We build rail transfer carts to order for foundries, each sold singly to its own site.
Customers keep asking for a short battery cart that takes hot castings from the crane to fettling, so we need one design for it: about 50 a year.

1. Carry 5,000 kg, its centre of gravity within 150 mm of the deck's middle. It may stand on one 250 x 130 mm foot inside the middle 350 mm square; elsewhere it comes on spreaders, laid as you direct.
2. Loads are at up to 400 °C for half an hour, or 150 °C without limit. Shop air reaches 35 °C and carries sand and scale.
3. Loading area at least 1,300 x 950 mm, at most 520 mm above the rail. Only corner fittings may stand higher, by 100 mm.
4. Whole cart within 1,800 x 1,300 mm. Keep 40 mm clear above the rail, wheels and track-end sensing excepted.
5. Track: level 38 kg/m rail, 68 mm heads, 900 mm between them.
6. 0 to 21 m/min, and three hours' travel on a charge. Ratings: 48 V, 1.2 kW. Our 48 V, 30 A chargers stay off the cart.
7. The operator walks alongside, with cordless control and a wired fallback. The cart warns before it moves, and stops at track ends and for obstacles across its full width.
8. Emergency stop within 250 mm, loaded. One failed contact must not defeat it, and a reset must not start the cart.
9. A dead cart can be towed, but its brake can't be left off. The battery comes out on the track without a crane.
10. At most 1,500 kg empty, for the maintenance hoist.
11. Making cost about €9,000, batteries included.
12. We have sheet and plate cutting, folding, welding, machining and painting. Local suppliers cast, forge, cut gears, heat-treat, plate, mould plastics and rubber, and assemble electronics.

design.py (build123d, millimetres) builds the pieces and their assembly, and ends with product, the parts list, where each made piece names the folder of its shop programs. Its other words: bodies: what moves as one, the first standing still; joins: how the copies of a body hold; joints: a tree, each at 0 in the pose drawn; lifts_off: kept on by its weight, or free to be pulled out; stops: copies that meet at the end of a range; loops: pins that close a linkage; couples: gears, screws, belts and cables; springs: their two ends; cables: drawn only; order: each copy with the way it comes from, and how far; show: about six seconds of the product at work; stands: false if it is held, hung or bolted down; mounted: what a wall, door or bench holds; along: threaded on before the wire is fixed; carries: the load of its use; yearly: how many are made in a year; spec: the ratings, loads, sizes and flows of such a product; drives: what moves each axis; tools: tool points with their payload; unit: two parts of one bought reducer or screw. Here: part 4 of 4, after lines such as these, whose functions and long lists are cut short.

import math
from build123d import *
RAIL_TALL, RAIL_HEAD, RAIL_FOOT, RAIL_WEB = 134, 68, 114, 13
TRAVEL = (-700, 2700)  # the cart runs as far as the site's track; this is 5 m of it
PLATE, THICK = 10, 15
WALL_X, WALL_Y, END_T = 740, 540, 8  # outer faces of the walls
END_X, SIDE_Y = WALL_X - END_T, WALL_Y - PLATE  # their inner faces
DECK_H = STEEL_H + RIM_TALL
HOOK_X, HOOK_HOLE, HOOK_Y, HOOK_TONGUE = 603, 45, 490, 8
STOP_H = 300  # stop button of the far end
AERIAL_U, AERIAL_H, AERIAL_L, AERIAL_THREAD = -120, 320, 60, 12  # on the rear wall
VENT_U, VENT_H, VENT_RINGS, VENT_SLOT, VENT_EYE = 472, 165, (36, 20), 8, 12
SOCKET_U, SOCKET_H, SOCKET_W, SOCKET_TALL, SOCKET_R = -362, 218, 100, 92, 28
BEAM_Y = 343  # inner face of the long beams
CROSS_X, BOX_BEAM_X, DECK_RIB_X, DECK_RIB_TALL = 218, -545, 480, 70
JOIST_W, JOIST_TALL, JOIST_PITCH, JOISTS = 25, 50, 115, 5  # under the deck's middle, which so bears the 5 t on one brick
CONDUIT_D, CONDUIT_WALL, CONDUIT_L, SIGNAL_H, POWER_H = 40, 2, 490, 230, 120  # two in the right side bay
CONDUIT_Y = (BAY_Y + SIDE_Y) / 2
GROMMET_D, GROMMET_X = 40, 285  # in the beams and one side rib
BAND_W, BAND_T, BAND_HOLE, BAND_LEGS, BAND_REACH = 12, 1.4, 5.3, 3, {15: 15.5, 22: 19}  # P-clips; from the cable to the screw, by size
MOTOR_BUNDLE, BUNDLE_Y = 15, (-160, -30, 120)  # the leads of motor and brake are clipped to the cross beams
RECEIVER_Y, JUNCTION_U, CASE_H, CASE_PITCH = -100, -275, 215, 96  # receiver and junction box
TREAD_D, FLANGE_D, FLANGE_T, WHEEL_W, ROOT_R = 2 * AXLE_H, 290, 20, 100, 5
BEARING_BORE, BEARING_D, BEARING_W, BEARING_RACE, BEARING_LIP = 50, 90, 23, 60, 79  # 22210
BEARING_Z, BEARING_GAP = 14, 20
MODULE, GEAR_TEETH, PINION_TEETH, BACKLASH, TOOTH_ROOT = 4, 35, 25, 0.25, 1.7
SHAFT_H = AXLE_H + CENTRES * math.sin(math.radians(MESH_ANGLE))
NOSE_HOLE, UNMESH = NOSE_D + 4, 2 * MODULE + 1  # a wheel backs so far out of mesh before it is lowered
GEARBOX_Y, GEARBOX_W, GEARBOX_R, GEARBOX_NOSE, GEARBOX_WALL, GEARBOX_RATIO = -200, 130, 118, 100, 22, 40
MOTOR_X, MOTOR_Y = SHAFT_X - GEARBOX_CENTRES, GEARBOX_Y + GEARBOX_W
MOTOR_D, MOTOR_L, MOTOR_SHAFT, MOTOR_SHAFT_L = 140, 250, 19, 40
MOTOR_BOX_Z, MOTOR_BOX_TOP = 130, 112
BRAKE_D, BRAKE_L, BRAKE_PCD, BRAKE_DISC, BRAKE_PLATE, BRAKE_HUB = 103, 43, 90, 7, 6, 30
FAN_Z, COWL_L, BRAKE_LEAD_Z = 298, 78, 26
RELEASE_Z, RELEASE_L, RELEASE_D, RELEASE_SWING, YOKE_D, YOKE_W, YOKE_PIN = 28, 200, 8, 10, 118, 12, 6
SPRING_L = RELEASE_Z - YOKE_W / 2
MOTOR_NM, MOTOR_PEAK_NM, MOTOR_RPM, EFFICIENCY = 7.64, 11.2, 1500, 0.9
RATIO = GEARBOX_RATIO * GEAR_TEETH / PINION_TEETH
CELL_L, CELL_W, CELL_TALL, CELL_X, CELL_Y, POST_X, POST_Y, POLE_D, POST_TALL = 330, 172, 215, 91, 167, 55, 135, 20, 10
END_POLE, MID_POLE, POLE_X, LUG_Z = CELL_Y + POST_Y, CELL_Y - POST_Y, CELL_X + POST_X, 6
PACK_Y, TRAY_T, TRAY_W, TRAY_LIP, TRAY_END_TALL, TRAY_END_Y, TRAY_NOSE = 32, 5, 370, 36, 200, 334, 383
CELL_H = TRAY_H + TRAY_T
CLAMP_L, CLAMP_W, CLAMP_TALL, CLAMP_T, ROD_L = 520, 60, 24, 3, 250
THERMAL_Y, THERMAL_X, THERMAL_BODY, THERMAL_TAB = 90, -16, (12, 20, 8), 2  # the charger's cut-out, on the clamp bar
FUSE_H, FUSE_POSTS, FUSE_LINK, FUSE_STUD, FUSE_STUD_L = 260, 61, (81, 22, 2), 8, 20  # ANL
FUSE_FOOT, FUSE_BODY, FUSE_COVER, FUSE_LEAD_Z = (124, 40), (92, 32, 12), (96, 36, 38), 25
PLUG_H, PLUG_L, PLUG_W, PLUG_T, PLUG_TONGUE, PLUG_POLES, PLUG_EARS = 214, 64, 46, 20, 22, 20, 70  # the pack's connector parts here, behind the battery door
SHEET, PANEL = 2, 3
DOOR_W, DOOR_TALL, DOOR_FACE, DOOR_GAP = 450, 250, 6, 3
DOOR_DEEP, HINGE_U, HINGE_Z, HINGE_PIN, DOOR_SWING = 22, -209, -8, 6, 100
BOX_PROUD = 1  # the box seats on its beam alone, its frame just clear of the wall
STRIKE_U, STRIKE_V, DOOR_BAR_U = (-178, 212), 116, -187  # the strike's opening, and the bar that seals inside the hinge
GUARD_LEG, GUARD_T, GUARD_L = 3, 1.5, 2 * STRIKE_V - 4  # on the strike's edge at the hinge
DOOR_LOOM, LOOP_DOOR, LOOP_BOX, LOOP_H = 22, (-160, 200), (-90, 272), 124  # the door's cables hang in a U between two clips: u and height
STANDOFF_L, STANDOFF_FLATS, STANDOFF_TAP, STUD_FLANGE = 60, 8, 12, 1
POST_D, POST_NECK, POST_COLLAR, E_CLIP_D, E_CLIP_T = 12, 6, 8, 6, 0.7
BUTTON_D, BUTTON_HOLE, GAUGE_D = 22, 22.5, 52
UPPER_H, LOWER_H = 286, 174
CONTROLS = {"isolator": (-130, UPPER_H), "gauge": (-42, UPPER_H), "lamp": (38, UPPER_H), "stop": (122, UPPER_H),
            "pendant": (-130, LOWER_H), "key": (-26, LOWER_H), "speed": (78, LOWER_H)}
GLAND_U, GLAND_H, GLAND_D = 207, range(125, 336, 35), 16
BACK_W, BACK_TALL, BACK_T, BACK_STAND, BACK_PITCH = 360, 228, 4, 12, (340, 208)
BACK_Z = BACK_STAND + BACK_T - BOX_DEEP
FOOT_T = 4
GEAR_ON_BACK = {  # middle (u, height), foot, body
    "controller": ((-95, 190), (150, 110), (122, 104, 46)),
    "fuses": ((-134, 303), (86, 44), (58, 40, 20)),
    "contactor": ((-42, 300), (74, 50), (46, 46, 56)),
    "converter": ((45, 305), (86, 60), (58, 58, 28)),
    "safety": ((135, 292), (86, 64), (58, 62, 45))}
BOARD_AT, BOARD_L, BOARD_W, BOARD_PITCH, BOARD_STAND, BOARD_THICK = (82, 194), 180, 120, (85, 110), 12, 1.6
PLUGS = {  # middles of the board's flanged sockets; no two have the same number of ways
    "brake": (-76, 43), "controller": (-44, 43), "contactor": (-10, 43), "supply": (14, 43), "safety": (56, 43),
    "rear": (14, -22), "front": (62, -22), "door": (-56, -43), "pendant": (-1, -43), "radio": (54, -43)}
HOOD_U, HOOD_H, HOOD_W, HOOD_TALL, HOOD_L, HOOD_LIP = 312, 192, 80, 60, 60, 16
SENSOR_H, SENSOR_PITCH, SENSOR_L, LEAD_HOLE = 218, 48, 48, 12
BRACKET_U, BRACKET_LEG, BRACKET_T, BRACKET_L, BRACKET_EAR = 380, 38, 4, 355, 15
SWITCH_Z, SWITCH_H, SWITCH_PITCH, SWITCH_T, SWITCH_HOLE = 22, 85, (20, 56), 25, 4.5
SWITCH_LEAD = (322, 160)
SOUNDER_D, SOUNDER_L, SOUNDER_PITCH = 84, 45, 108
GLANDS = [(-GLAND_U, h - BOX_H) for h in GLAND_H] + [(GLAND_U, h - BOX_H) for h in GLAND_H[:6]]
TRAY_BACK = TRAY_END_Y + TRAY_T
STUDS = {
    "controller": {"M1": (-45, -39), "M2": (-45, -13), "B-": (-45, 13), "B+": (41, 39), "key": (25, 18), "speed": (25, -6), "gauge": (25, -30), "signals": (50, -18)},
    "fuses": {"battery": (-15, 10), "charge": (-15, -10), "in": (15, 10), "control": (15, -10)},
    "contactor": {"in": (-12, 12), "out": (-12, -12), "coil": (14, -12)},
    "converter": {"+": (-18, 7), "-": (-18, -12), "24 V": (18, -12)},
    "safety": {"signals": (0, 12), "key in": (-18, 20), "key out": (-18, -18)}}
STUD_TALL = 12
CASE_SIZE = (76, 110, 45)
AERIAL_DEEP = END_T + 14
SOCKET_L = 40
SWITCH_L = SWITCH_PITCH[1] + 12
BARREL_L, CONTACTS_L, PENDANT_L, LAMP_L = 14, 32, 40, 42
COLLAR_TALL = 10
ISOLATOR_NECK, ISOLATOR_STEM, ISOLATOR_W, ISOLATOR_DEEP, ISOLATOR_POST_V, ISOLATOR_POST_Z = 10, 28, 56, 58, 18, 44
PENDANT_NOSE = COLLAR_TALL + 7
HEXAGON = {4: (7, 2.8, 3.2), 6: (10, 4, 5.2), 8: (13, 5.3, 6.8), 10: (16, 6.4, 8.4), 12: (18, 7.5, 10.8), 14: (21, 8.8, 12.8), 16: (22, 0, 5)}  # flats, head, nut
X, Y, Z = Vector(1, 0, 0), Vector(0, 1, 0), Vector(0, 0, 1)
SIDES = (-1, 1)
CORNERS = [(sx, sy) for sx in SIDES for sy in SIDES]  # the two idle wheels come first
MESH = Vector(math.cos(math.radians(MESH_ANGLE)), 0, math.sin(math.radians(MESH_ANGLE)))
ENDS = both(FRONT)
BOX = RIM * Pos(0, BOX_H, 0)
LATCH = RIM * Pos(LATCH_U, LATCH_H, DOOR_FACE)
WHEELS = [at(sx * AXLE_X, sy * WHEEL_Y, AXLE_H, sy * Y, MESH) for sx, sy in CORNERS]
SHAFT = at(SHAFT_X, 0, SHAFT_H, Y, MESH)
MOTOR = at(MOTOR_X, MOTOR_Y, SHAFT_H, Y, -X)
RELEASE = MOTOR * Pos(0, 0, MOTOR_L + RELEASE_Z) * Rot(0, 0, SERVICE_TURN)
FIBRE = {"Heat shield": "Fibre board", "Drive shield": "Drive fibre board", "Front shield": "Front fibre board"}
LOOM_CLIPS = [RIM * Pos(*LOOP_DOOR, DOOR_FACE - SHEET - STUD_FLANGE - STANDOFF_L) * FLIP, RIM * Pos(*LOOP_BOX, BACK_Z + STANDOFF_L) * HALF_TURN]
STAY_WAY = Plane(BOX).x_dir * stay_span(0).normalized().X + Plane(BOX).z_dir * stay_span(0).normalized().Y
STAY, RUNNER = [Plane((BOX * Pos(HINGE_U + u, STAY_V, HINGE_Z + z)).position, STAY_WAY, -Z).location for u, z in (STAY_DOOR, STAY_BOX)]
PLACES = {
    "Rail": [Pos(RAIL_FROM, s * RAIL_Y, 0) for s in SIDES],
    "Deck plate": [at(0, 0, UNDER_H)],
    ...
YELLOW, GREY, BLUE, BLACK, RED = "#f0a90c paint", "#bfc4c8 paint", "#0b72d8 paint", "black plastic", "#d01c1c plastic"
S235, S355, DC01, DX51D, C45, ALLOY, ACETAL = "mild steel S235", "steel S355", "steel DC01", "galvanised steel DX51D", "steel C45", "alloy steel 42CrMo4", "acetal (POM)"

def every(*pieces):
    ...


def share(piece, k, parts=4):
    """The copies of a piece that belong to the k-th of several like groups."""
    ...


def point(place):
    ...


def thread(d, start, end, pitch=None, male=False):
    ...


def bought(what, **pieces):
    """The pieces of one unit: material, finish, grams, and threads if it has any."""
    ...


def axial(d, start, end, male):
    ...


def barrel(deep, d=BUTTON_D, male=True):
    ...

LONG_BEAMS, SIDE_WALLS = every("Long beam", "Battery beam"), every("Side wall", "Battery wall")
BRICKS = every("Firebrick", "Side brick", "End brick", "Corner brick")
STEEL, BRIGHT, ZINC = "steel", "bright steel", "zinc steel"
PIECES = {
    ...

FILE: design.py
    **bought("radio remote receiver 24 V 3 W, relay outputs, two stop contacts, aerial socket", Radio_receiver=("ABS", "orange plastic", 420)),
    **bought("stub aerial 433 MHz for a 12 mm hole", Aerial=("TPE", BLACK, 30, axial(AERIAL_THREAD, 0, -AERIAL_DEEP, True)),
             Aerial_nut=("brass", "chrome", 15, axial(AERIAL_THREAD, 0, HEXAGON[AERIAL_THREAD][2], False))),
    **bought("junction box IP65 with terminals", Junction_box=("ABS", "grey plastic", 220)),
    **bought("battery isolator switch 125 A, push-off mushroom", Isolator=("PA6", BLACK, 380, barrel(SHEET + ISOLATOR_NECK) + axial(8, SHEET + ISOLATOR_NECK, SHEET + ISOLATOR_STEM, True)),
             Isolator_nut=("PA6", BLACK, 5, barrel(ISOLATOR_NECK, male=False)), Isolator_knob=("PA6", RED, 40, axial(8, ISOLATOR_NECK, ISOLATOR_STEM + 2, False))),
    **bought("battery charge gauge 48 V, 52 mm", Charge_gauge=("ABS", BLACK, 70, barrel(-40, GAUGE_D)), Gauge_nut=("ABS", BLACK, 5, barrel(6, GAUGE_D, False))),
    **bought("green signal lamp 22 mm, LED, 24 V 0.5 W, as a push button with 1 NO", Lamp=("PA6", BLACK, 14, barrel(-20)), Lamp_lens=("PC", "#35e08c plastic", 4)),
    **bought("emergency stop button 22 mm, twist release, 2 NC", Emergency_stop_button=("PA6", "#e2c08a plastic", 14, barrel(-BARREL_L)),
             Emergency_stop_head=("PA6", RED, 14), Emergency_stop_contacts=("PA6", "grey plastic", 28)),
    **bought("pendant socket 22 mm, 12 pins, with a cap that bridges its stop pins", Pendant_socket=("zinc", "dark grey plastic", 40, barrel(-20) + axial(BUTTON_D, COLLAR_TALL, PENDANT_NOSE, True)),
             Pendant_socket_cap=("PA6", BLACK, 12, axial(BUTTON_D, COLLAR_TALL, PENDANT_NOSE + 1, False))),
    **bought("key switch for a 22 mm hole, three positions, 4 NO 10 A 60 V", Key_switch=("zinc", "chrome", 30, barrel(-BARREL_L)),
             Key_switch_key=("PA6", BLACK, 8), Key_switch_contacts=("PA6", "grey plastic", 20)),
    **bought("potentiometer 5 kOhm for a 22 mm hole, with knob and terminals", Speed_selector=("zinc", "chrome", 25, barrel(-BARREL_L)),
             Speed_selector_grip=("PA6", BLACK, 7), Speed_selector_contacts=("PA6", "grey plastic", 20)),
    **bought("quarter-turn cabinet latch 28 x 86, lockable, with its seals", Latch_body=("zinc", "chrome", 70, barrel(-20)), Latch_handle=("zinc", "dark grey paint", 35), Latch_cam=(STEEL, ZINC, 33)),
    **bought("self-adhesive soft EPDM foam seal 12 x 15, cut as a frame", Strike_foam=("foam", "black rubber", 30)),
    **bought("self-adhesive legend plate 40 x 20", Legend_plate=("ABS", "dark grey plastic", 0.8)),
    **bought("panel nut M22 x 1.5", Panel_nut=("PA6", "grey plastic", 3, barrel(6, male=False))),
    **bought("nylon cable gland M16 x 1.5 for cables of 4.5 to 10 mm", Gland=("PA6", "grey plastic", 7, barrel(-8, GLAND_D)), Gland_nut=("PA6", "grey plastic", 2, barrel(5, GLAND_D, False))),
    **bought("push-in end bush for 40 mm conduit", Conduit_bush=("PA6", BLACK, 3.3)),
    **bought("nylon P-clip 15 mm, 12 wide, M5, black", Cable_clip=("PA6", BLACK, 1.6)), **bought("nylon P-clip 22 mm, 12 wide, M5, black", Loom_clip=("PA6", BLACK, 2.1)),
    **bought("hexagon standoff M5 x 60, female-female, 8 across flats, steel", Loom_standoff=(STEEL, ZINC, 23, axial(5, 1, STANDOFF_TAP, False) + axial(5, STANDOFF_L - STANDOFF_TAP, STANDOFF_L, False))),
    **bought(f"U edge trim for 3 mm sheet, {GUARD_L} long", Edge_guard=("rubber", "black rubber", 5)),
    **bought("push-in cable bush for a 12 mm hole", Lead_bush=("PA6", BLACK, 0.7)),
    **bought("rubber grommet for a 40 mm hole in 10 mm plate", Grommet=("rubber", "black rubber", 12)),
    **bought("rubber grommet for a 40 mm hole in 15 mm plate", Beam_grommet=("rubber", "black rubber", 15)),
    **bought("laser obstacle sensor 24 V 1 W, 3 m, relay output", Laser_sensor=("ABS", BLACK, 90), Laser_sensor_window=("PC", RED, 1)),
    **bought("limit switch, roller plunger, 1 NC + 1 NO, 5 A", Limit_switch=("zinc", "#3a3f4a paint", 140)),
    **bought("warning sounder 24 V 3 W", Sounder=("ABS", BLACK, 150)),
    **bought("charging socket 48 V 30 A, touch-proof, with spring lid, NC pilot contact and two pins that enable the charger", Charging_socket=("PA6", BLACK, 190)),
    **bought("weld stud M6 x 12, ISO 13918 PT, steel 4.8", Weld_stud=(S235, STEEL, 2.4, [thread(6, (0, 0, 2), (0, 0, 12), male=True)])),
    **bought("weld stud M5 x 10, ISO 13918 PT, steel 4.8", Door_stud=(S235, STEEL, 1.4, axial(5, 2, 10, True))),
    **{name: {"bought": size} for name, size in {
        "Shield bolt, thread lock": "ISO4017 M8x16", "Collar screw": "ISO4026 M10x12", "Grub screw": "ISO4026 M8x8",
        "Stud nut": "ISO7040 M6", "Rod nut": "ISO7040 M8", "Bush nut": "ISO7040 M12", "Clamp rod": f"ROD M8x{ROD_L}",
        "Cap bolt": "ISO4017 M8x20", "Keeper bolt, thread lock": "ISO4017 M10x20", "Flange unit bolt, thread lock": "ISO4017 M14x30",
        "Torque arm bolt, thread lock": "ISO4017 M10x30", "Tray bolt, thread lock": "ISO4017 M8x20", "Bush bolt": "ISO4017 M12x55", "Box bolt": "ISO4017 M6x20",
        "Pan bolt, thread lock": "ISO4017 M6x12", "Fuse screw": "ISO7045 M4x8", "Thermal switch screw": "ISO7045 M4x6", "Strip screw": "ISO10642 M5x12",
        "Clip screw": "ISO7380 M5x12", "Loom screw": "ISO7380 M5x12",
        "Gear screw": "ISO4762 M8x50", "Motor screw, thread lock": "ISO4762 M10x25", "Backplate screw": "ISO7380 M6x10",
        "Sensor screw": "ISO7380 M5x12", "Case screw": "ISO7380 M5x12", "Unit screw": "ISO7045 M4x8", "Board screw": "ISO7045 M3x6",
        "Runner screw, thread lock": "ISO7380 M5x25", "Stay clip": f"DIN6799 {E_CLIP_D}",
        "Hinge pin": "ISO2338 6x16", "Clinch nut": "CLINCH M6", "Backplate standoff": "STANDOFF M6x12", "Board standoff": "STANDOFF M3x12"}.items()},
    **{name: {"bought": size, "finish": YELLOW} for name, size in {
        "Hatch screw, thread lock": "ISO7380 M5x10", "Battery door screw": "ISO7380 M5x10", "Bracket bolt, thread lock": "ISO4017 M8x16", "Bracket washer": "ISO7089 M8",
        "Switch screw": "ISO7045 M4x35", "Switch nut": "ISO4032 M4"}.items()},
}
PIECES["Circlip"]["flexible"] = True

WHEEL_NAMES = ("idle wheel right", "idle wheel left", "driven wheel right", "driven wheel left")
BODIES = {
    **{name: [c for piece in ("Wheel", "Bearing outer ring", "Distance ring", "Hub seal", "Cap seal", "Hub cap", "Cap bolt") for c in share(piece, k)]
       + share("Wheel gear", k - 2, 2) * (k > 1) + share("Gear screw", k - 2, 2) * (k > 1) for k, name in enumerate(WHEEL_NAMES)},
    "cross shaft": every("Cross shaft", "Pinion", "Pinion key", "Drive key", "Circlip", "Collar", "Collar screw", "Flange unit inner ring", "Grub screw", "Gearbox output"),
    "rotor": every("Motor rotor", "Motor key", "Brake disc", "Motor fan", "Gearbox input"),
    "brake release": every("Brake release"),
    "stay": every("Door stay"),
    "door": every("Door", "Door bar", "Legend plate", "Door post", "Stay clip", "Isolator", "Isolator nut", "Isolator knob", "Charge gauge", "Gauge nut", "Lamp", "Lamp lens", "Pendant socket", "Pendant socket cap",
                  "Key switch", "Key switch key", "Key switch contacts", "Speed selector", "Speed selector grip", "Speed selector contacts", "Latch body")
    + ["Emergency stop button-1", "Emergency stop head-1", "Emergency stop contacts-1", "Door stud-1", "Loom standoff-1", "Loom clip-1", "Loom screw-1"] + every("Panel nut")[:-1],
    "latch": every("Latch handle", "Latch cam")}
MOVING = {copy for copies in BODIES.values() for copy in copies}
BODIES = {"track": every("Rail"), "cart": [copy for copy in every(*PLACES) if copy not in MOVING and copy not in every("Rail")], **BODIES}


def joined(how, copies, *others):
    return [[copy, other, how] for copy in copies for other in others]


def paired(how, copies, others):
    """Each copy with the one of the others in whose share it lies."""
    return [[copy, others[k * len(others) // len(copies)], how] for k, copy in enumerate(copies)]


JOINS = [
    # MAG fillet welds; the studs are shot on with a stud gun
    *joined("weld", LONG_BEAMS + SIDE_WALLS + every("Cross beam", "Box beam", "Deck rib", "Deck joist", "Side rib", "Hook rib", "Front wall", "Rear wall",
                                                    "Long rim", "Short rim", "Corner lug", "End lug", "Shield boss"), "Deck plate-1"),
    *joined("weld", every("Deck joist"), *every("Cross beam")),
    *joined("weld", every("Cross beam", "Box beam", "Deck rib", "Front wall", "Rear wall", "Tray rail"), *LONG_BEAMS),
    *joined("weld", every("Front wall", "Rear wall"), *SIDE_WALLS),
    *joined("weld", every("Tray rail"), "Battery wall-1"),
    *[[f"{rib}-{k + 1}", plates[k % 2], "weld"] for rib in ("Side rib", "Hook rib") for plates in (LONG_BEAMS, SIDE_WALLS) for k in range(4)],
    *[[f"Corner lug-{k + 1}", f"Long rim-{k % 2 + 1}", "weld"] for k in range(4)],
    *paired("weld", every("End lug"), every("Short rim")),
    *paired("weld", every("End lug"), every("Corner lug")),
    *paired("weld", every("Axle pad"), SIDE_WALLS),
    *paired("weld", every("Gear case"), LONG_BEAMS),
    *paired("weld", every("Gear case side"), every("Gear case")),
    *paired("weld", every("Gear pan side"), every("Gear pan")),
    *joined("weld", every("Tray end"), "Battery tray-1"),
    *joined("weld", every("Guide pin"), "Tray end-1"),
    *joined("weld", every("Tray handle"), "Tray end-2"),
    *joined("weld", every("Torque lug"), "Cross beam-2"),
    *joined("weld", every("Conduit"), *every("Side rib")[::2]),
    *paired("weld", every("Weld stud"), ["Front wall-1", "Rear wall-1", "Front wall-1", "Front wall-1", "Side rib-2"]),
    *paired("weld", every("Lining pin"), [*["Cross beam-1"] * 4, *["Cross beam-2"] * 4, *[f"Deck joist-{JOISTS}", "Deck joist-1"] * 2, *["Long beam-1"] * 2]),
    ["Door stud-1", "Door-1", "weld"],
    # TIG welds in sheet
    *joined("weld", every("Box frame", "Strike", "Hinge bush", "Stay boss"), "Box-1"),
    *joined("weld", every("Door post", "Door bar"), "Door-1"),
    *paired("weld", every("Hood"), every("Hood base")),
    ["Insulating board-1", "Deck plate-1", "glue"],
    *joined("glue", BRICKS + every("Long expansion strip", "Short expansion strip"), "Insulating board-1"),
    # water glass, and the own adhesive of foam, edge trim and plates
    *paired("glue", every(*FIBRE.values()), every(*FIBRE)),
    *joined("glue", every("Strike foam", "Edge guard"), "Strike-1"),
    *joined("glue", every("Legend plate"), "Door-1"),
    # Seals, plastic bushes, locking washers and clinch parts grip by their own oversize, ribs, claws or knurls, and are drawn at their seats' sizes
    *paired("press", every("Bearing outer ring"), every("Wheel")),
    *paired("press", every("Hub seal"), every("Wheel")),
    *paired("press", every("Cap seal"), every("Hub cap")),
    ["Rubber bush-1", "Torque arm-1", "press"],
    *joined("press", every("Pinion"), "Cross shaft-1"),
    *paired("press", every("Unit dowel"), LONG_BEAMS),
    *paired("press", every("Lining washer"), every("Lining pin")),
    *paired("press", every("Terminal boot"), [f"Battery-{k}" for k in (2, 1, 3, 4)]),
    *paired("press", every("Conduit bush"), every("Conduit")),
    *paired("press", every("Lead bush"), every("Front wall", "Rear wall")),
    *joined("press", every("Clinch nut", "Backplate standoff"), "Box-1"),
    *joined("press", every("Board standoff"), "Backplate-1"),
    *paired("press", every("Hinge pin"), every("Hinge bush")),
    *joined("snap", every("Circlip"), "Cross shaft-1"),
    ["Stay clip-1", "Door post-1", "snap"],
    ["Grommet-1", "Side rib-2", "snap"],
    *joined("snap", every("Beam grommet")[:-1], "Long beam-1"),
    [every("Beam grommet")[-1], "Battery beam-1", "snap"],
    *joined("rests", every("Battery"), "Battery tray-1")]


def hinge(name, parent, place, axis=Y, **more):
    return {"name": name, "type": "hinge", "on": parent, "moves": name, "at": point(place), "axis": list(axis), **more}


def step(copies, *moves):
    """Copies and their way out of the assembly, move by move."""
    return {"put": [copies] if isinstance(copies, str) else copies, "path": [list(move) for move in moves]}


def group(name, steps, *moves):
    return [{"group": name, "steps": steps}, step("@" + name, *moves)]


def first(copies):
    return {"put": [copies] if isinstance(copies, str) else copies}


UP, DOWN, OUT, IN, LEFT = 600 * Z, -600 * Z, -400 * X, 400 * X, 1000 * Y

FRAME_STEPS = [
    first("Deck plate-1"), *[step(every(piece), UP) for piece in ("Long rim", "Short rim", "Corner lug", "End lug")],
    step(LONG_BEAMS, DOWN), step(every("Cross beam"), DOWN), step(every("Deck joist"), DOWN), step(every("Shield boss"), DOWN),
    step(every("Torque lug"), DOWN), step(every("Box beam", "Deck rib"), DOWN),
    step(every("Side rib", "Hook rib"), DOWN), step(every("Conduit"), 3 * OUT), step(every("Gear case"), DOWN), step(every("Gear case side"), DOWN),
    step(every("Front wall", "Rear wall"), DOWN),
    *[step(wall, (HOOK_TONGUE + 1) * s * Y, DOWN) for wall, s in zip(SIDE_WALLS, SIDES)], step(every("Tray rail"), LEFT),
    *[step(share("Axle pad", k, 2), 200 * s * Y) for k, s in enumerate(SIDES)]]


def on_studs(piece, lift):
    """The weld studs, or their nuts, two by two: sounders, charging socket and battery socket."""
    return [step(share(piece, k, 5), lift * way, out) for k, (way, out) in enumerate(((X, DOWN), (-X, DOWN), (X, DOWN), (X, DOWN), (X, LEFT)))]


def on_pins(piece):
    """The lining's pins, or their washers: both walls, roof and end."""
    copies = every(piece)
    return [step(copies[:4], 100 * X, DOWN), step(copies[4:8], -100 * X, DOWN), step(copies[8:12], DOWN), step(copies[12:], 40 * Y, DOWN)]


def wheel_steps(k):
    """A wheel is built on the bench, lifted into its bay, and pinned."""
    sx, sy = CORNERS[k]
    out, own = 250 * sy * Y, lambda piece: share(piece, k)
    bearing = lambda n: [own("Bearing outer ring")[n], own("Bearing inner ring")[n]]
    steps = [first(own("Wheel")), step(own("Hub seal"), -out), step(own("Inner sleeve"), out),
             step(bearing(0), out), step(own("Distance ring"), out), step(own("Middle sleeve"), out), step(bearing(1), out),
             *group(f"cap {k + 1}", [first(own("Hub cap")), step(own("Cap seal"), -out)], out), step(own("Cap bolt"), out)]
    if sx > 0:
        steps += [step(share("Wheel gear", k - 2, 2), -out), step(share("Gear screw", k - 2, 2), -out)]
    return [*group(WHEEL_NAMES[k], steps, *([-UNMESH * MESH] if sx > 0 else []), DOWN),
            *group(f"pin {k + 1}", [first(own("Axle pin")), step(own("Pin O-ring"), -out)], 1.2 * out), step(own("Grease nipple"), out),
            step(own("Keeper"), DOWN), step(own("Keeper bolt, thread lock"), -30 * sy * Y, DOWN)]


DRIVE_STEPS = [
    first("Cross shaft-1"), step("Drive key-1", 60 * MESH),
    step(every("Gearbox case", "Gearbox output", "Gearbox input"), -500 * Y),
    step("Collar-1", -400 * Y), step("Collar-2", 600 * Y), step(every("Collar screw"), DOWN),
    *group("torque arm", [first("Torque arm-1"), step("Rubber bush-1", -60 * Y)], -400 * Y),
    step(every("Torque arm bolt, thread lock"), -400 * Y),
    *group("motor", [first(every("Motor stator", "Motor rotor", "Motor brush", "Brake coil", "Brake plate", "Brake disc", "Brake release", "Release spring", "Motor fan", "Motor cowl")),
                     step("Motor key-1", -150 * X)], 600 * Y),
    step(every("Motor screw, thread lock"), 600 * Y),
    *[row for k, s in enumerate(SIDES) for row in (
        step([f"Flange unit {part}-{k + 1}" for part in ("housing", "outer ring", "inner ring")], 200 * s * Y),
        step(f"Pinion key-{k + 1}", 100 * MESH), step(f"Pinion-{k + 1}", 100 * s * Y), step(f"Circlip-{k + 1}", 60 * s * Y))],
    *[step(copy, 80 * Plane(place).z_dir) for copy, place in zip(every("Grub screw"), PLACES["Grub screw"])]]

DOOR_STEPS = [
    first("Door-1"), step("Door bar-1", IN), step("Door post-1", -20 * Z, IN), step("Door stud-1", IN), step(every("Legend plate"), OUT),
    step("Isolator-1", IN), step("Isolator nut-1", OUT), step("Isolator knob-1", OUT),
    step(every("Charge gauge"), OUT), step(every("Gauge nut"), IN),
    *[step(copies, OUT) for copies in (every("Lamp", "Lamp lens"), ["Emergency stop button-1", "Emergency stop head-1"], every("Pendant socket", "Pendant socket cap"),
                                       every("Key switch", "Key switch key"), every("Speed selector", "Speed selector grip"), every("Latch body", "Latch handle"))],
    step(every("Panel nut")[:-1], IN),
    step(["Emergency stop contacts-1", *every("Key switch contacts", "Speed selector contacts", "Latch cam")], IN),
    step("Loom standoff-1", IN), step("Loom clip-1", IN), step("Loom screw-1", IN),
    step("Door stay-1", -12 * Z, IN), step("Stay clip-1", 20 * STAY_WAY, IN), step("Stay runner-1", -10 * Z, IN)]

BOX_STEPS = [
    first("Box-1"), step(every("Clinch nut"), OUT), step(every("Backplate standoff"), IN),
    step("Stay boss-1", OUT), step("Strike-1", OUT), step("Hinge bush-1", 20 * Z, OUT), step("Hinge bush-2", -20 * Z, OUT), step("Box frame-1", OUT),
    step("Strike foam-1", OUT), step(every("Gland"), IN),
    *[step(nut, -60 * X, 0.3 * (u * Y - v * Z), OUT) for nut, (u, v) in zip(every("Gland nut"), GLANDS)],
    *group("backplate", [first("Backplate-1"), step(every("Board standoff"), IN),
                         step(every("Motor controller", "Branch fuses", "Main contactor", "Converter", "Safety relay"), OUT), step(every("Unit screw"), OUT),
                         step("Relay board-1", OUT), step(every("Board screw"), OUT),
                         step("Loom standoff-2", OUT), step("Loom screw-3", IN), step("Loom clip-2", OUT), step("Loom screw-2", OUT)], -20 * X, -sum(STRIKE_U) / 2 * Y, OUT),
    step(every("Backplate screw"), OUT), step("Edge guard-1", -10 * Y, OUT),
    *group("door", DOOR_STEPS, OUT),
    step("Hinge pin-1", DOWN), step("Hinge pin-2", UP), step("Runner screw, thread lock-1", UP)]


def end_steps(k):
    out, own = (OUT, IN)[k], lambda piece: share(piece, k, 2)
    return [*group(f"hood {k + 1}", [first(own("Hood base")), step(own("Hood"), out)], out),
            step(own("Laser sensor") + own("Laser sensor window"), out), step(own("Sensor screw"), out),
            *group(f"switch {k + 1}", [first(own("Switch bracket")), step(own("Limit switch"), -100 * SIDES[k] * Y), step(own("Switch screw"), -100 * SIDES[k] * Y),
                                       step(own("Switch nut"), 100 * SIDES[k] * Y)], DOWN),
            step(own("Bracket washer"), out), step(own("Bracket bolt, thread lock"), out)]


PACK_STEPS = [
    first("Battery tray-1"), step(every("Tray end"), UP), step(every("Guide pin"), -100 * Y), step("Tray handle-1", 100 * Y),
    step(every("Battery"), UP), step(every("Clamp rod"), UP), step("Clamp bar-1", UP), step(every("Rod nut")[:2], DOWN), step(every("Rod nut")[2:], UP),
    step("Thermal switch-1", UP), step("Thermal switch screw-1", UP),
    step(every("Main fuse", "Fuse link", "Fuse nut", "Fuse cover"), 100 * Y), step(every("Fuse screw"), 100 * Y), step(every("Terminal boot"), UP)]


CART_STEPS = [
    *FRAME_STEPS, *on_studs("Weld stud", 30), *on_pins("Lining pin"),
    *[step(every("Conduit bush")[k::2], 20 * s * X, DOWN) for k, s in enumerate(SIDES)],
    *[step(share("Lead bush", k, 2), 20 * way, DOWN) for k, way in enumerate((X, -X))],
    *[row for sheet, board in zip(every(*FIBRE), every(*FIBRE.values()))  # the one over the torque lug goes in from behind it
      for row in group(sheet.lower(), [first(sheet), step(board, UP)], *([-DECK_RIB_TALL * Z, 80 * X] if sheet == "Drive shield-1" else []), DOWN)],
    step(every("Shield bolt, thread lock"), DOWN),
    step("Sounder-1", 30 * X, DOWN), step("Sounder-2", -30 * X, DOWN), step("Charging socket-1", 25 * X, 70 * Y, DOWN), step("Battery socket-1", 30 * X, LEFT),
    *on_studs("Stud nut", 55),
    step("Grommet-1", -40 * X, DOWN), step(every("Beam grommet")[:-1], 40 * Y, DOWN), step(every("Beam grommet")[-1], -40 * Y, DOWN),
    step(every("Radio receiver", "Junction box"), DOWN), step(every("Case screw"), -60 * X, DOWN),
    step(every("Cable clip"), DOWN), step(every("Clip screw")[:len(BUNDLE_Y)], -60 * X, DOWN), step(every("Clip screw")[len(BUNDLE_Y):], 60 * X, DOWN),
    step("Wall lining-1", 100 * X, DOWN), step("Wall lining-2", -100 * X, DOWN), step("Roof lining-1", -35 * Z, LEFT), step("End lining-1", 35 * Y, -10 * Z, LEFT),
    *on_pins("Lining washer"), step(every("Slide strip"), LEFT), step(every("Strip screw"), 60 * Z, LEFT),
    step("Aerial-1", IN), step("Aerial nut-1", -30 * X, DOWN), step(every("Gear nipple"), 10 * Z, -220 * X, DOWN),
    *group("drive", DRIVE_STEPS, DOWN),
    step("Bush bolt-1", 75 * Y, DOWN), step("Bush nut-1", -30 * Y, DOWN),
    *[step(share(piece, k, 2), -55 * s * Y, DOWN) for piece in ("Unit dowel", "Flange unit bolt, thread lock") for k, s in enumerate(SIDES)],
    *[row for k in range(4) for row in wheel_steps(k)],
    *[row for k in range(2) for row in group(f"gear pan {k + 1}", [first(share("Gear pan", k, 2)), step(share("Gear pan side", k, 2), DOWN)], DOWN)],
    step(every("Pan bolt, thread lock"), DOWN),
    *group("control box", BOX_STEPS, OUT), step(every("Box bolt"), 40 * X, DOWN),
    *end_steps(0), *end_steps(1),
    *group("rear stop", [first("Stop plate-1"), step(["Emergency stop button-2", "Emergency stop head-2"], IN), step(every("Panel nut")[-1], OUT),
                         step("Emergency stop contacts-2", OUT)], IN),
    *group("battery pack", PACK_STEPS, LEFT), step(every("Tray bolt, thread lock"), 60 * Z, LEFT), step("Battery plug-1", 30 * Z, 30 * X, LEFT),
    step("Battery door-1", LEFT), step(every("Battery door screw"), LEFT), step("Side hatch-1", -100 * Y), step("Service hatch-1", IN),
    *[step(share("Hatch screw, thread lock", k, 3), 100 * way) for k, way in enumerate((-Y, X, X))],
    step("Insulating board-1", UP), step(every("Long expansion strip"), UP), step(every("Short expansion strip"), UP), step(BRICKS, UP)]


# ======== Cables
# They are tied into bundles, and to frame, door and box; ties, lugs and plugs aren't drawn

POWER, CHARGE, LOOM, LEAD, WIRE, THIN = 7, 5, 8, 5, 4.5, 3  # 10 mm2, 6 mm2, 14 x 0.34 mm2, 4 x 0.75 mm2 or coax, 2 x 0.75 mm2, 1.5 mm2
PLUS, MINUS, SHEATH = "red rubber", "black rubber", "grey rubber"  # all of silicone, for the heat
BEND = 3.4  # radius, in diameters


def rounded(way, d, tied):
    """Points and directions of straight runs with round corners; the corners that are tied in a bundle bend like a loom."""
    runs = [(b - a).normalized() for a, b in zip(way, way[1:])]
    points = [(way[0], runs[0])]
    for corner, before, after in zip(way[1:], runs, runs[1:]):
        lead = BEND * (LOOM if corner in tied else d) * math.tan(math.radians(before.get_angle(after)) / 2)
        points += [(corner - lead * before, before), (corner + lead * after, after)]
    return points + [(way[-1], runs[-1])]


def cable(d, finish, *corners, door=(), tied=()):
    """The part on the door, if there is one, and the part on the cart."""
    return {"d": d, "finish": finish, "through": [[body, [round(v, 2) for v in place], [round(v, 4) for v in run]]
                                                  for body, way in (("door", door), ("cart", corners)) if way for place, run in rounded(way, d, tied)]}


def strand(way, offset):
    """The corners of one cable of a bundle, from its place at the bundle's start."""
    runs = [(b - a).normalized() for a, b in zip(way, way[1:])]
    corners = [way[0] + offset]
    for corner, before, after in zip(way[1:], runs, runs[1:] + runs[-1:]):
        mitre = before + after
        corners.append(corners[-1] + before * ((corner - corners[-1]).dot(mitre) / before.dot(mitre)))
    return corners


def spot(x, y, h):
    return Vector(x, y, RAIL_TALL + h)


def inside(u, h, z):
    """A point in the control box, z in front of the backplate."""
    return spot(-WALL_X - BOX_PROUD - BACK_Z - z, -u, h)


def shifted(place, u=None, h=None, z=None):
    """A point in the control box with one or two of its sizes changed."""
    given = inside(u or 0, h or 0, z or 0)
    return Vector(place.X if z is None else given.X, place.Y if u is None else given.Y, place.Z if h is None else given.Z)


def stud(unit, name):
    """u, height and top of a terminal post."""
    (u, h), _, body = GEAR_ON_BACK[unit]
    return u + STUDS[unit][name][0], h + STUDS[unit][name][1], FOOT_T + body[2] + STUD_TALL


def post(unit, name, z):
    """The way down from the level z onto a terminal post."""
    u, h, top = stud(unit, name)
    return [inside(u, h, z), inside(u, h, top)]


def beside(unit, name, du, dh, dz=0):
    """Where a lug leaves a terminal post sideways."""
    u, h, top = stud(unit, name)
    side = 4 * Vector(du, dh).normalized()
    return inside(u + side.X, h + side.Y, top - STUD_TALL / 2 + dz)


def plug(name, z, du=0):
    """The way down from the level z into a socket of the relay board."""
    u, h = BOARD_AT[0] + PLUGS[name][0] + du, BOARD_AT[1] + PLUGS[name][1]
    return [inside(u, h, z), inside(u, h, PLUG_Z)]


def gland(side, k, z, x):
    """From the level z in the box out to x; side -1 is for power, 1 for signals."""
    return [inside(side * GLAND_U, GLAND_H[k], z), spot(x, -side * GLAND_U, GLAND_H[k])]


def conduit(h, dy=0):
    """Out through the right beam, along the side bay and back in behind the battery; dy is outward."""
    return [spot(sx * (GROMMET_X + dy), -y, h) for sx, y in ((-1, BEAM_Y - 45), (-1, CONDUIT_Y + dy), (1, CONDUIT_Y + dy), (1, BEAM_Y - 45))]


def junction(h):
    """From the junction box along the rear wall."""
    return [spot(WALL_LANE, JUNCTION_U + CASE_SIZE[0] / 2, h), spot(WALL_LANE, JUNCTION_U + 100, h)]


def to_plug(pole, h):
    """Down from the height h into the battery plug; pole 1 is plus, -1 minus, 0 the pilots."""
    return [spot(CONNECTOR_X, CONDUIT_Y + pole * PLUG_POLES / 2, top) for top in (h, PLUG_H + PLUG_L - PLUG_TONGUE)]

def to_socket(pole):
    """Out through the left beam, in through the side rib, and up into the battery socket."""
    x, y, h = -GROMMET_X - pole * PLUG_POLES / 2, CONDUIT_Y + pole * PLUG_POLES / 2, POWER_H - 4
    return [spot(x, BEAM_Y - 45, h), spot(x, y, h), spot(CONNECTOR_X, y, h), spot(CONNECTOR_X, y, PLUG_H - PLUG_L)]


def to_charger(dh):
    """Along the left beam into the back of the charging socket."""
    return [spot(x, y, SOCKET_H + dh) for x, y in ((-570, 285), (SOCKET_BACK + 20, 285), (SOCKET_BACK + 20, -SOCKET_U), (SOCKET_BACK, -SOCKET_U))]


def pole(sx, y):
    """The middle of a battery's post."""
    return spot(sx * POLE_X, PACK_Y + y, CELL_H + CELL_TALL + LUG_Z)


def end_lead(k, name):
    """The last corners of the lead to a fitting of the front (0) or rear (1) wall."""
    switch_u = BRACKET_U - SWITCH_T / 2
    rows = {"sensor": [(HOOD_U, SENSOR_H, -60), (HOOD_U, SENSOR_H, SHEET)],
            "switch": [(*SWITCH_LEAD, -45), (*SWITCH_LEAD, SWITCH_Z), (switch_u, SWITCH_LEAD[1], SWITCH_Z), (switch_u, SWITCH_H + SWITCH_L / 2 + 10, SWITCH_Z)],
            "sounder": [(275, VENT_H + 25, -70), (VENT_U, VENT_H + 25, -70), (VENT_U, VENT_H + 25, -END_T - SOUNDER_L)]}
    return [(ENDS[k] * Pos(*row)).position for row in rows[name]]


def door_link(name, dh):
    """From the back of a control to the back of the stop button's contacts, where the door's loom ends."""
    (u, h), (stop_u, stop_h), back = CONTROLS[name], CONTROLS["stop"], DOOR_Z - LAMP_L if name == "lamp" else CONTACTS_Z
    return [inside(u, h, back), inside(u, h, CONTACTS_Z - 20), inside(stop_u, stop_h + dh, CONTACTS_Z - 20), inside(stop_u, stop_h + dh, CONTACTS_Z)]


def door_cable(d, finish, name, start, *end):
    """From a control to the door's clip; then in a U that hangs free, from clip to clip; and on through the corners end."""
    way = STRANDS[name]
    return cable(d, finish, (way[3] + way[4]) / 2, way[4], *end, door=[*start, shifted(way[3], h=LOOP_DOOR[1] - BAND_W / 2)], tied=way)


def from_control(name, control, edge, du=0):
    """From a control's upper or lower edge into the bundle, and along the door."""
    way, (u, h) = STRANDS[name], CONTROLS[control]
    return [shifted(way[0], u + du, h + edge), shifted(way[0], u + du), way[1], way[2]]


def from_isolator(name, v):
    h = CONTROLS["isolator"][1] + v
    return [shifted(STRANDS[name][2], h=h, z=DOOR_Z - SHEET - ISOLATOR_POST_Z - 4), shifted(STRANDS[name][2], h=h)]


def over_the_top(name, h):
    """The bundle arches over from the box's clip, and comes down between controller and board."""
    return [*STRANDS[name][5:7], shifted(STRANDS[name][7], h=h)]


def to_fuse(name, way):
    """From the box's clip across to the fuse block."""
    u, h, top = stud("fuses", way)
    return [shifted(STRANDS[name][4], h=h), shifted(STRANDS[name][4], u, h), inside(u, h, top)]


DOOR_Z, PLUG_Z = DOOR_FACE - BACK_Z, BOARD_STAND - BACK_T + BOARD_THICK + 4
CONTACTS_Z = DOOR_Z - BARREL_L - CONTACTS_L
WALL_LANE, BEAM_LANE = END_X - 27, 15 - BEAM_Y
RECEIVER_X = -CROSS_X - PLATE - CASE_SIZE[2]
MOTOR_BOX_Y, MOTOR_BOX_H, BRAKE_Y = MOTOR_Y + MOTOR_BOX_Z, SHAFT_H + MOTOR_BOX_TOP - 22, MOTOR_Y + MOTOR_L + BRAKE_LEAD_Z
SOCKET_BACK, CONNECTOR_X = SOCKET_L - END_X, PLUG_T / 2 - CROSS_X
FUSE_Y, FUSE_SIDE = PACK_Y + TRAY_BACK + FUSE_LEAD_Z, (FUSE_POSTS + FUSE_STUD) / 2
THERMAL_LEAD = spot(THERMAL_X, PACK_Y + THERMAL_Y + THERMAL_BODY[1] / 2, CELL_H + CELL_TALL + CLAMP_T + THERMAL_BODY[2] / 2)

# Between its two clips the door's cables are 240 to 295 long; with the door at its stop the clips are 187 apart, and the bundle passes 40 from the strike's edge.
IN_DOOR_CLIP, IN_BOX_CLIP = [(clip * Pos(0, 0, DOOR_LOOM / 2 + BAND_T)).position for clip in LOOM_CLIPS]
LANE_H, LANE_Z, ARCH_H, DROP_U, DROP_Z = 240, 156, 316, -25, 105
DOOR_WAY = [inside(0, LANE_H, LANE_Z), inside(-85, LANE_H, LANE_Z), shifted(IN_DOOR_CLIP, h=LANE_H), shifted(IN_DOOR_CLIP, h=LOOP_H),
            shifted(IN_BOX_CLIP, h=LOOP_H), shifted(IN_BOX_CLIP, h=ARCH_H), inside(DROP_U, ARCH_H, DROP_Z), inside(DROP_U, LOOP_H, DROP_Z)]
STRANDS = {name: strand(DOOR_WAY, dh * Z - dz * X) for name, (dh, dz) in {
    "isolator in": (6.5, -3), "isolator out": (5.5, 4.5), "key in": (-6.5, -6.5), "key out": (-7, 6),
    "stop": (-0.5, -6.5), "pendant": (-6.5, -0.5), "speed": (-1.5, 7.5), "gauge": (0.5, 1.5)}.items()}
BUNDLE_X = CROSS_X + PLATE + BAND_T + MOTOR_BUNDLE / 2
MOTOR_WAY = [spot(-330, GLAND_U, POWER_H), spot(-BUNDLE_X, GLAND_U, POWER_H), spot(-BUNDLE_X, -215, POWER_H), *conduit(POWER_H), spot(BUNDLE_X, -215, POWER_H), spot(BUNDLE_X, BRAKE_Y, POWER_H)]
M1, M2, BRAKE_LEAD = [strand(MOTOR_WAY, dy * Y + dh * Z) for dy, dh in ((-1.4, -3.6), (-1.4, 3.6), (4.5, 0))]

CABLES = [
    # the pack, wired on the bench: three links, the short lead from its plus post to the fuse, and the three to its plug; no lead of the cart crosses it
    *[cable(POWER, MINUS, *[pole(sx, s * (MID_POLE - POLE_D / 2)) for s in SIDES]) for sx in SIDES],
    cable(POWER, MINUS, *[pole(sx, -END_POLE) - POLE_D / 2 * sx * X for sx in SIDES]),
    cable(POWER, PLUS, pole(1, END_POLE + POLE_D / 2), pole(1, FUSE_Y - PACK_Y), spot(POLE_X, FUSE_Y, FUSE_H), spot(FUSE_SIDE, FUSE_Y, FUSE_H)),
    cable(POWER, PLUS, spot(-FUSE_SIDE, FUSE_Y, FUSE_H), spot(-85, FUSE_Y, FUSE_H), spot(-120, CONDUIT_Y + PLUG_POLES / 2, 290), *to_plug(1, 290)),
    cable(POWER, MINUS, pole(-1, END_POLE + POLE_D / 2), pole(-1, CONDUIT_Y - PLUG_POLES / 2 - PACK_Y), *to_plug(-1, CELL_H + CELL_TALL + LUG_Z)),
    cable(WIRE, SHEATH, THERMAL_LEAD, Vector(THERMAL_X, CONDUIT_Y, THERMAL_LEAD.Z), *to_plug(0, THERMAL_LEAD.Z - RAIL_TALL)),
    # from the battery socket by the fuse block's battery post to the isolator, contactor and controller
    cable(POWER, PLUS, beside("fuses", "battery", -2, 1), *gland(-1, 6, 30, -440), *to_socket(1)),
    cable(POWER, MINUS, beside("controller", "B-", -1, 0, -2), *gland(-1, 2, 54, -480), spot(-400, 250, POWER_H - 4), spot(-GROMMET_X + PLUG_POLES / 2, 250, POWER_H - 4), *to_socket(-1)[1:]),
    door_cable(POWER, PLUS, "isolator in", from_isolator("isolator in", ISOLATOR_POST_V), *to_fuse("isolator in", "battery")),
    door_cable(POWER, PLUS, "isolator out", from_isolator("isolator out", -ISOLATOR_POST_V),
               shifted(STRANDS["isolator out"][4], h=stud("contactor", "in")[1]), beside("contactor", "in", -1, 0)),
    cable(POWER, PLUS, beside("contactor", "out", 0, -1), beside("controller", "B+", 0, 1)),
    # motor and brake
    *[cable(POWER, finish, beside("controller", name, -1, 0), *gland(-1, k, 56, -440), *way[:-1],
            *[Vector(x, MOTOR_BOX_Y + dy, z) for x, z in ((way[-1].X, way[-1].Z), (320, RAIL_TALL + MOTOR_BOX_H), (MOTOR_X - 38, RAIL_TALL + MOTOR_BOX_H))], tied=way)
      for k, name, finish, way, dy in ((0, "M1", PLUS, M1, 18), (1, "M2", MINUS, M2, -18))],
    cable(WIRE, SHEATH, *plug("brake", 38)[::-1], inside(-30, 254, 38), *gland(-1, 4, 38, -440), *BRAKE_LEAD,
          spot(320, BRAKE_Y, SHAFT_H), spot(MOTOR_X - BRAKE_D / 2, BRAKE_Y, SHAFT_H), tied=BRAKE_LEAD),
    # charging socket: its two poles, the pack's thermal switch, and its pilot contact
    cable(CHARGE, PLUS, beside("fuses", "charge", -1, 0), *gland(-1, 5, 30, -500), spot(-500, 285, GLAND_H[5]), *to_charger(12)),
    cable(CHARGE, MINUS, beside("controller", "B-", -1, 1, 4), *gland(-1, 3, 60, -500), spot(-500, 285, SOCKET_H - 12), *to_charger(-12)[1:]),
    cable(WIRE, SHEATH, *to_socket(0)[:0:-1], spot(-GROMMET_X, 270, POWER_H - 4), spot(-370, 270, POWER_H - 4), spot(-470, 300, SOCKET_H), *to_charger(0)),
    cable(WIRE, SHEATH, *plug("front", 76, -12)[::-1], *gland(1, 5, 76, -478), spot(-478, 300, GLAND_H[5] + 20), spot(SOCKET_BACK - 12, 300, SOCKET_H + 50),
          spot(SOCKET_BACK - 12, -SOCKET_U, SOCKET_H + 50), spot(SOCKET_BACK - 12, -SOCKET_U, SOCKET_H + 28)),
    # the controls' 48 V: fuse, key switch, converter, safety relay and the controller's key input
    cable(CHARGE, PLUS, beside("contactor", "in", 0, 1), inside(-54, 340, 66), inside(-119, 340, 30), beside("fuses", "in", 0, 1)),
    door_cable(THIN, PLUS, "key in", from_control("key in", "key", 19), *to_fuse("key in", "control")),
    door_cable(THIN, PLUS, "key out", from_control("key out", "key", 19), *over_the_top("key out", 248), inside(-44, 248, 56), *post("converter", "+", 56)),
    cable(THIN, PLUS, beside("converter", "+", 1, 0), beside("safety", "key in", -1, 0)),
    cable(THIN, PLUS, *post("safety", "key out", 74)[::-1], *post("controller", "key", 74)),
    cable(THIN, MINUS, *post("converter", "-", 56)[::-1], inside(-15, 196, 56), inside(-110, 196, 56), beside("controller", "B-", 1, 0)),
    # converter, contactor coil, safety relay and the controller's signals
    cable(WIRE, SHEATH, *post("converter", "24 V", 62)[::-1], *plug("supply", 62)),
    cable(LEAD, SHEATH, beside("contactor", "coil", 2, -1), *plug("contactor", 66)),
    cable(LOOM, SHEATH, *post("safety", "signals", 90)[::-1], *plug("safety", 90)),
    cable(LOOM, SHEATH, *post("controller", "signals", 90)[::-1], *plug("controller", 90)),
    # the door's signals
    door_cable(WIRE, SHEATH, "gauge", from_control("gauge", "gauge", -GAUGE_D / 2), *over_the_top("gauge", stud("controller", "gauge")[1]), *post("controller", "gauge", 90)),
    door_cable(LEAD, SHEATH, "speed", from_control("speed", "speed", 19), *over_the_top("speed", stud("controller", "speed")[1]), *post("controller", "speed", 96)),
    door_cable(LOOM, SHEATH, "stop", from_control("stop", "stop", -19), *over_the_top("stop", 165), *plug("door", 105)),
    door_cable(LOOM, SHEATH, "pendant", [shifted(STRANDS["pendant"][1], CONTROLS["pendant"][0] + BUTTON_D / 2, LOWER_H), shifted(STRANDS["pendant"][1], h=LOWER_H), *STRANDS["pendant"][1:3]],
               *over_the_top("pendant", 135), *plug("pendant", 110)),
    cable(LEAD, SHEATH, door=door_link("key", -10)), cable(LEAD, SHEATH, door=door_link("lamp", 10)),
    # front end, radio and aerial
    cable(LEAD, SHEATH, *plug("front", 40, 12)[::-1], *gland(1, 0, 40, -498), spot(-498, -300, GLAND_H[0]), *end_lead(0, "switch")),
    cable(LEAD, SHEATH, *plug("front", 52, 4)[::-1], *gland(1, 1, 52, -498), spot(-498, -HOOD_U, SENSOR_H), end_lead(0, "sensor")[1]),
    cable(WIRE, SHEATH, *plug("front", 64, -4)[::-1], *gland(1, 3, 64, -498), spot(-498, -275, GLAND_H[3]), *end_lead(0, "sounder")),
    cable(LOOM, SHEATH, *plug("radio", 88)[::-1], *gland(1, 2, 88, -460), spot(RECEIVER_X - 40, RECEIVER_Y, CASE_H), spot(RECEIVER_X, RECEIVER_Y, CASE_H)),
    cable(LEAD, SHEATH, spot(RECEIVER_X + 15, RECEIVER_Y - CASE_SIZE[0] / 2, SIGNAL_H + 6), spot(RECEIVER_X + 15, -200, SIGNAL_H + 6), *conduit(SIGNAL_H + 6, -4),
          spot(400, BEAM_LANE + 12, AERIAL_H), spot(660, BEAM_LANE + 12, AERIAL_H), spot(660, AERIAL_U, AERIAL_H), spot(WALL_X - AERIAL_DEEP, AERIAL_U, AERIAL_H)),
    # rear end
    cable(LOOM, SHEATH, *plug("rear", 100)[::-1], *gland(1, 4, 100, -440), *conduit(SIGNAL_H - 4, 4),
          spot(460, BEAM_LANE, CASE_H + 85), spot(WALL_LANE, BEAM_LANE, CASE_H + 85), spot(WALL_LANE, JUNCTION_U + 10, CASE_H + 85), spot(WALL_LANE, JUNCTION_U + 10, CASE_H + CASE_SIZE[1] / 2)),
    cable(LEAD, SHEATH, junction(CASE_H + 35)[0], spot(WALL_LANE, 0, CASE_H + 35), spot(WALL_LANE, 0, STOP_H - 19)),
    cable(LEAD, SHEATH, junction(SENSOR_H)[0], spot(WALL_LANE, HOOD_U, SENSOR_H), end_lead(1, "sensor")[1]),
    cable(WIRE, SHEATH, junction(VENT_H + 25)[0], spot(WALL_LANE, 200, VENT_H + 25), *end_lead(1, "sounder")),
    cable(LEAD, SHEATH, *junction(CASE_H - 42), spot(WALL_LANE, *SWITCH_LEAD), *end_lead(1, "switch")[1:])]

ROLLING = round(360 / (math.pi * TREAD_D), 4)  # degrees of a wheel for each mm of track
PULL = RATIO * EFFICIENCY / (TREAD_D / 2000)  # N at the rails for each N m of the motor

product = {
    "name": "Rail transfer cart 5 t, battery driven",
    "yearly": 50,
    "pieces": PIECES,
    "bodies": BODIES,
    "joins": JOINS,
    "joints": [
        {"name": "travel", "type": "slide", "on": "track", "moves": "cart", "at": [0, 0, RAIL_TALL], "axis": [1, 0, 0], "range": list(TRAVEL), "lifts_off": True},
        *[hinge(name, "cart", place * Pos(0, 0, BEARING_Z + BEARING_W)) for name, place in zip(WHEEL_NAMES, WHEELS)],
        hinge("cross shaft", "cart", SHAFT),
        hinge("rotor", "cart", MOTOR),
        hinge("brake release", "cart", RELEASE, [round(v, 5) for v in -Plane(RELEASE).y_dir], range=[0, RELEASE_SWING], holds_by="hand"),
        hinge("door", "cart", BOX * Pos(HINGE_U, 0, HINGE_Z), -Z, range=[0, DOOR_SWING], after={"latch": 90}, holds_by=["Latch cam-1", "Strike-1"]),
        hinge("stay", "door", STAY, Z),  # its slot on the runner sets its angle
        hinge("latch", "door", LATCH, -X, range=[0, 90], holds_by=["Latch handle-1", "Latch body-1"])],
    "loops": [{"between": ["stay", "cart"], "type": "slot", "at": point(RUNNER), "axis": list(Z), "along": list(STAY_WAY)}],
    "stops": [{"joint": "door", "at": 0, "between": ["Door-1", "Strike foam-1"]}, {"joint": "door", "at": DOOR_SWING, "between": ["Door stay-1", "Stay runner-1"]},
              *[{"joint": "brake release", "at": end, "between": ["Brake release-1", "Motor cowl-1"]} for end in (0, RELEASE_SWING)]],
    "springs": [{"copy": copy, "from": ["cart", point(seat)], "to": ["brake release", point(seat * Pos(0, 0, SPRING_L))]}
                for copy, seat in zip(every("Release spring"), PLACES["Release spring"])],
    # The motor turns gearbox, cross shaft and both rear wheels, which the cart's weight presses on the rails.
    "couples": [
        *[{"follows": WHEEL_NAMES[k], "drive": "travel", "between": [f"Wheel-{k + 1}", f"Rail-{k % 2 + 1}"], "friction": True,
           "ratio": ROLLING} for k in range(3)],
        {"follows": "cross shaft", "drive": WHEEL_NAMES[2], "ratio": -GEAR_TEETH / PINION_TEETH, "between": ["Pinion-1", "Wheel gear-1"]},
        {"follows": WHEEL_NAMES[3], "drive": "cross shaft", "ratio": -PINION_TEETH / GEAR_TEETH, "between": ["Wheel gear-2", "Pinion-2"]},
        {"follows": "rotor", "drive": "cross shaft", "ratio": -GEARBOX_RATIO, "between": ["Gearbox input-1", "Gearbox output-1"], "unit": True}],
    "drives": [{"joint": "travel", "by": ["Motor stator-1", "Motor rotor-1"], "rated": round(MOTOR_NM * PULL), "peak": round(MOTOR_PEAK_NM * PULL),
                "speed": round(MOTOR_RPM / RATIO * math.pi * TREAD_D / 60), "brake": True}],
    "tools": [{"on": "Firebrick-32", "at": [0, 0, RAIL_TALL + DECK_H], "payload_kg": 5000}],
    "carries": [{"on": every("Firebrick"), "newtons": 49050}],
    # Supply rails
    #   48 V: four 12 V 100 Ah blocks in series, through the 60 A fuse on the pack, its plug, the isolator and the contactor to the controller;
    #         31 A rated, 46 A peak, on 10 mm2. Neither pole is on the frame.
    #   48 V to the charging socket: 30 A fuse ahead of the isolator, on 6 mm2; the pack charges with the isolator off, and the charger feeds nothing behind it
    #   48 V for the controls: 7.5 A fuse behind the isolator, then the key switch, to the converter and, by a separate contact of the safety relay,
    #         to the controller's key input, on 1.5 mm2
    #   24 V: the converter; 5 A, of which 2 A are used; 3.15 A fuse on the relay board.
    #         ON is this rail behind the key switch, and stays up during a stop; SAFE is this rail behind the safety relay's contacts.
    # Loads and inputs
    #   motor: the controller's M1 and M2, two 10 mm2 cores in the lower conduit. It waits 1 s, ramps up and down in 2 s, cuts off at 42 V, and starts only from neutral.
    #   contactor coil: from SAFE to the controller's line output, which closes it once the key input has precharged the capacitors
    #   brake, 24 V 20 W: from SAFE to the controller's brake output, which lifts it only under torque and sets it at standstill
    #   stop buttons of door, far end, pendant and radio: two channels, in series on the safety relay; a stop drops SAFE, and so contactor and brake, and cuts the controller's key input
    #   direction keys: from ON, so the board's relay K3 sees a held key during a stop too
    #   sounders: from ON through K3, from the moment that a direction key closes until 3 s after it opens
    #   reset: the green lamp's button or a handset's start key, through K3's NC and the contactor's auxiliary NC, so only in neutral; the lamp shows SAFE
    #   key switch, pendant - off - radio: two contacts switch the controls' 48 V; two feed ON, and by the board's relays K1 and K2 let one station drive
    #   charging socket's pilot contact: ahead of ON, so the cart is dead while the charger's plug is in
    #   thermal switch on the pack: by the battery plug's pilots to the charging socket's enable pins; over 45 C the charger stops
    #   laser sensors, fed from ON, and limit switches: in series with the controller's input for their own direction; the board's front socket, or the loom and junction box
    #   radio receiver and pendant socket: a loom each to the board; the pendant has a key for creeping; the aerial's coax lies in the upper conduit
    #   speed selector, 0 to 21 m/min: the controller's throttle input, three cores; charge gauge: the controller's battery sense
    "cables": CABLES,
    # Each flange unit is bolted to its beam in the bare frame, set to the gears' centres by a gauge from the pin's bore, reamed 8 H7 together with the beam, and marked for its side.
    # The frame is welded upside down, with a setting bar through each axle's bores, then tapped and painted; the cables go in before the battery. The order shows neither
    # With the cart on its track, plug and main fuse are at the battery door, and the pack slides out there on to a pallet truck.
    # The brake's lever is held over, and the brushes are changed, at the rear hatch.
    # With the cart on stands, motor, box and each wheel come out alone; the cross shaft only after the two driven wheels.
    "order": [first(every("Rail")), *group("cart", CART_STEPS, UP)],
    "show": [{"light": True, "seconds": 0.3}, {"move": {"travel": 1800}, "seconds": 2.5}, {"move": {"travel": 0}, "seconds": 2.5},
             {"move": {"latch": 90}, "seconds": 0.4}, {"move": {"door": DOOR_SWING}, "seconds": 1}],
    "stands": False,
    "mounted": every("Rail"),  # clipped to the shop floor; clips, end stops and the limit switches' ramps belong to the site
    "spec": {"grams": 1587000, "volts": 48, "watts": 1200, "run_hours": 3}}
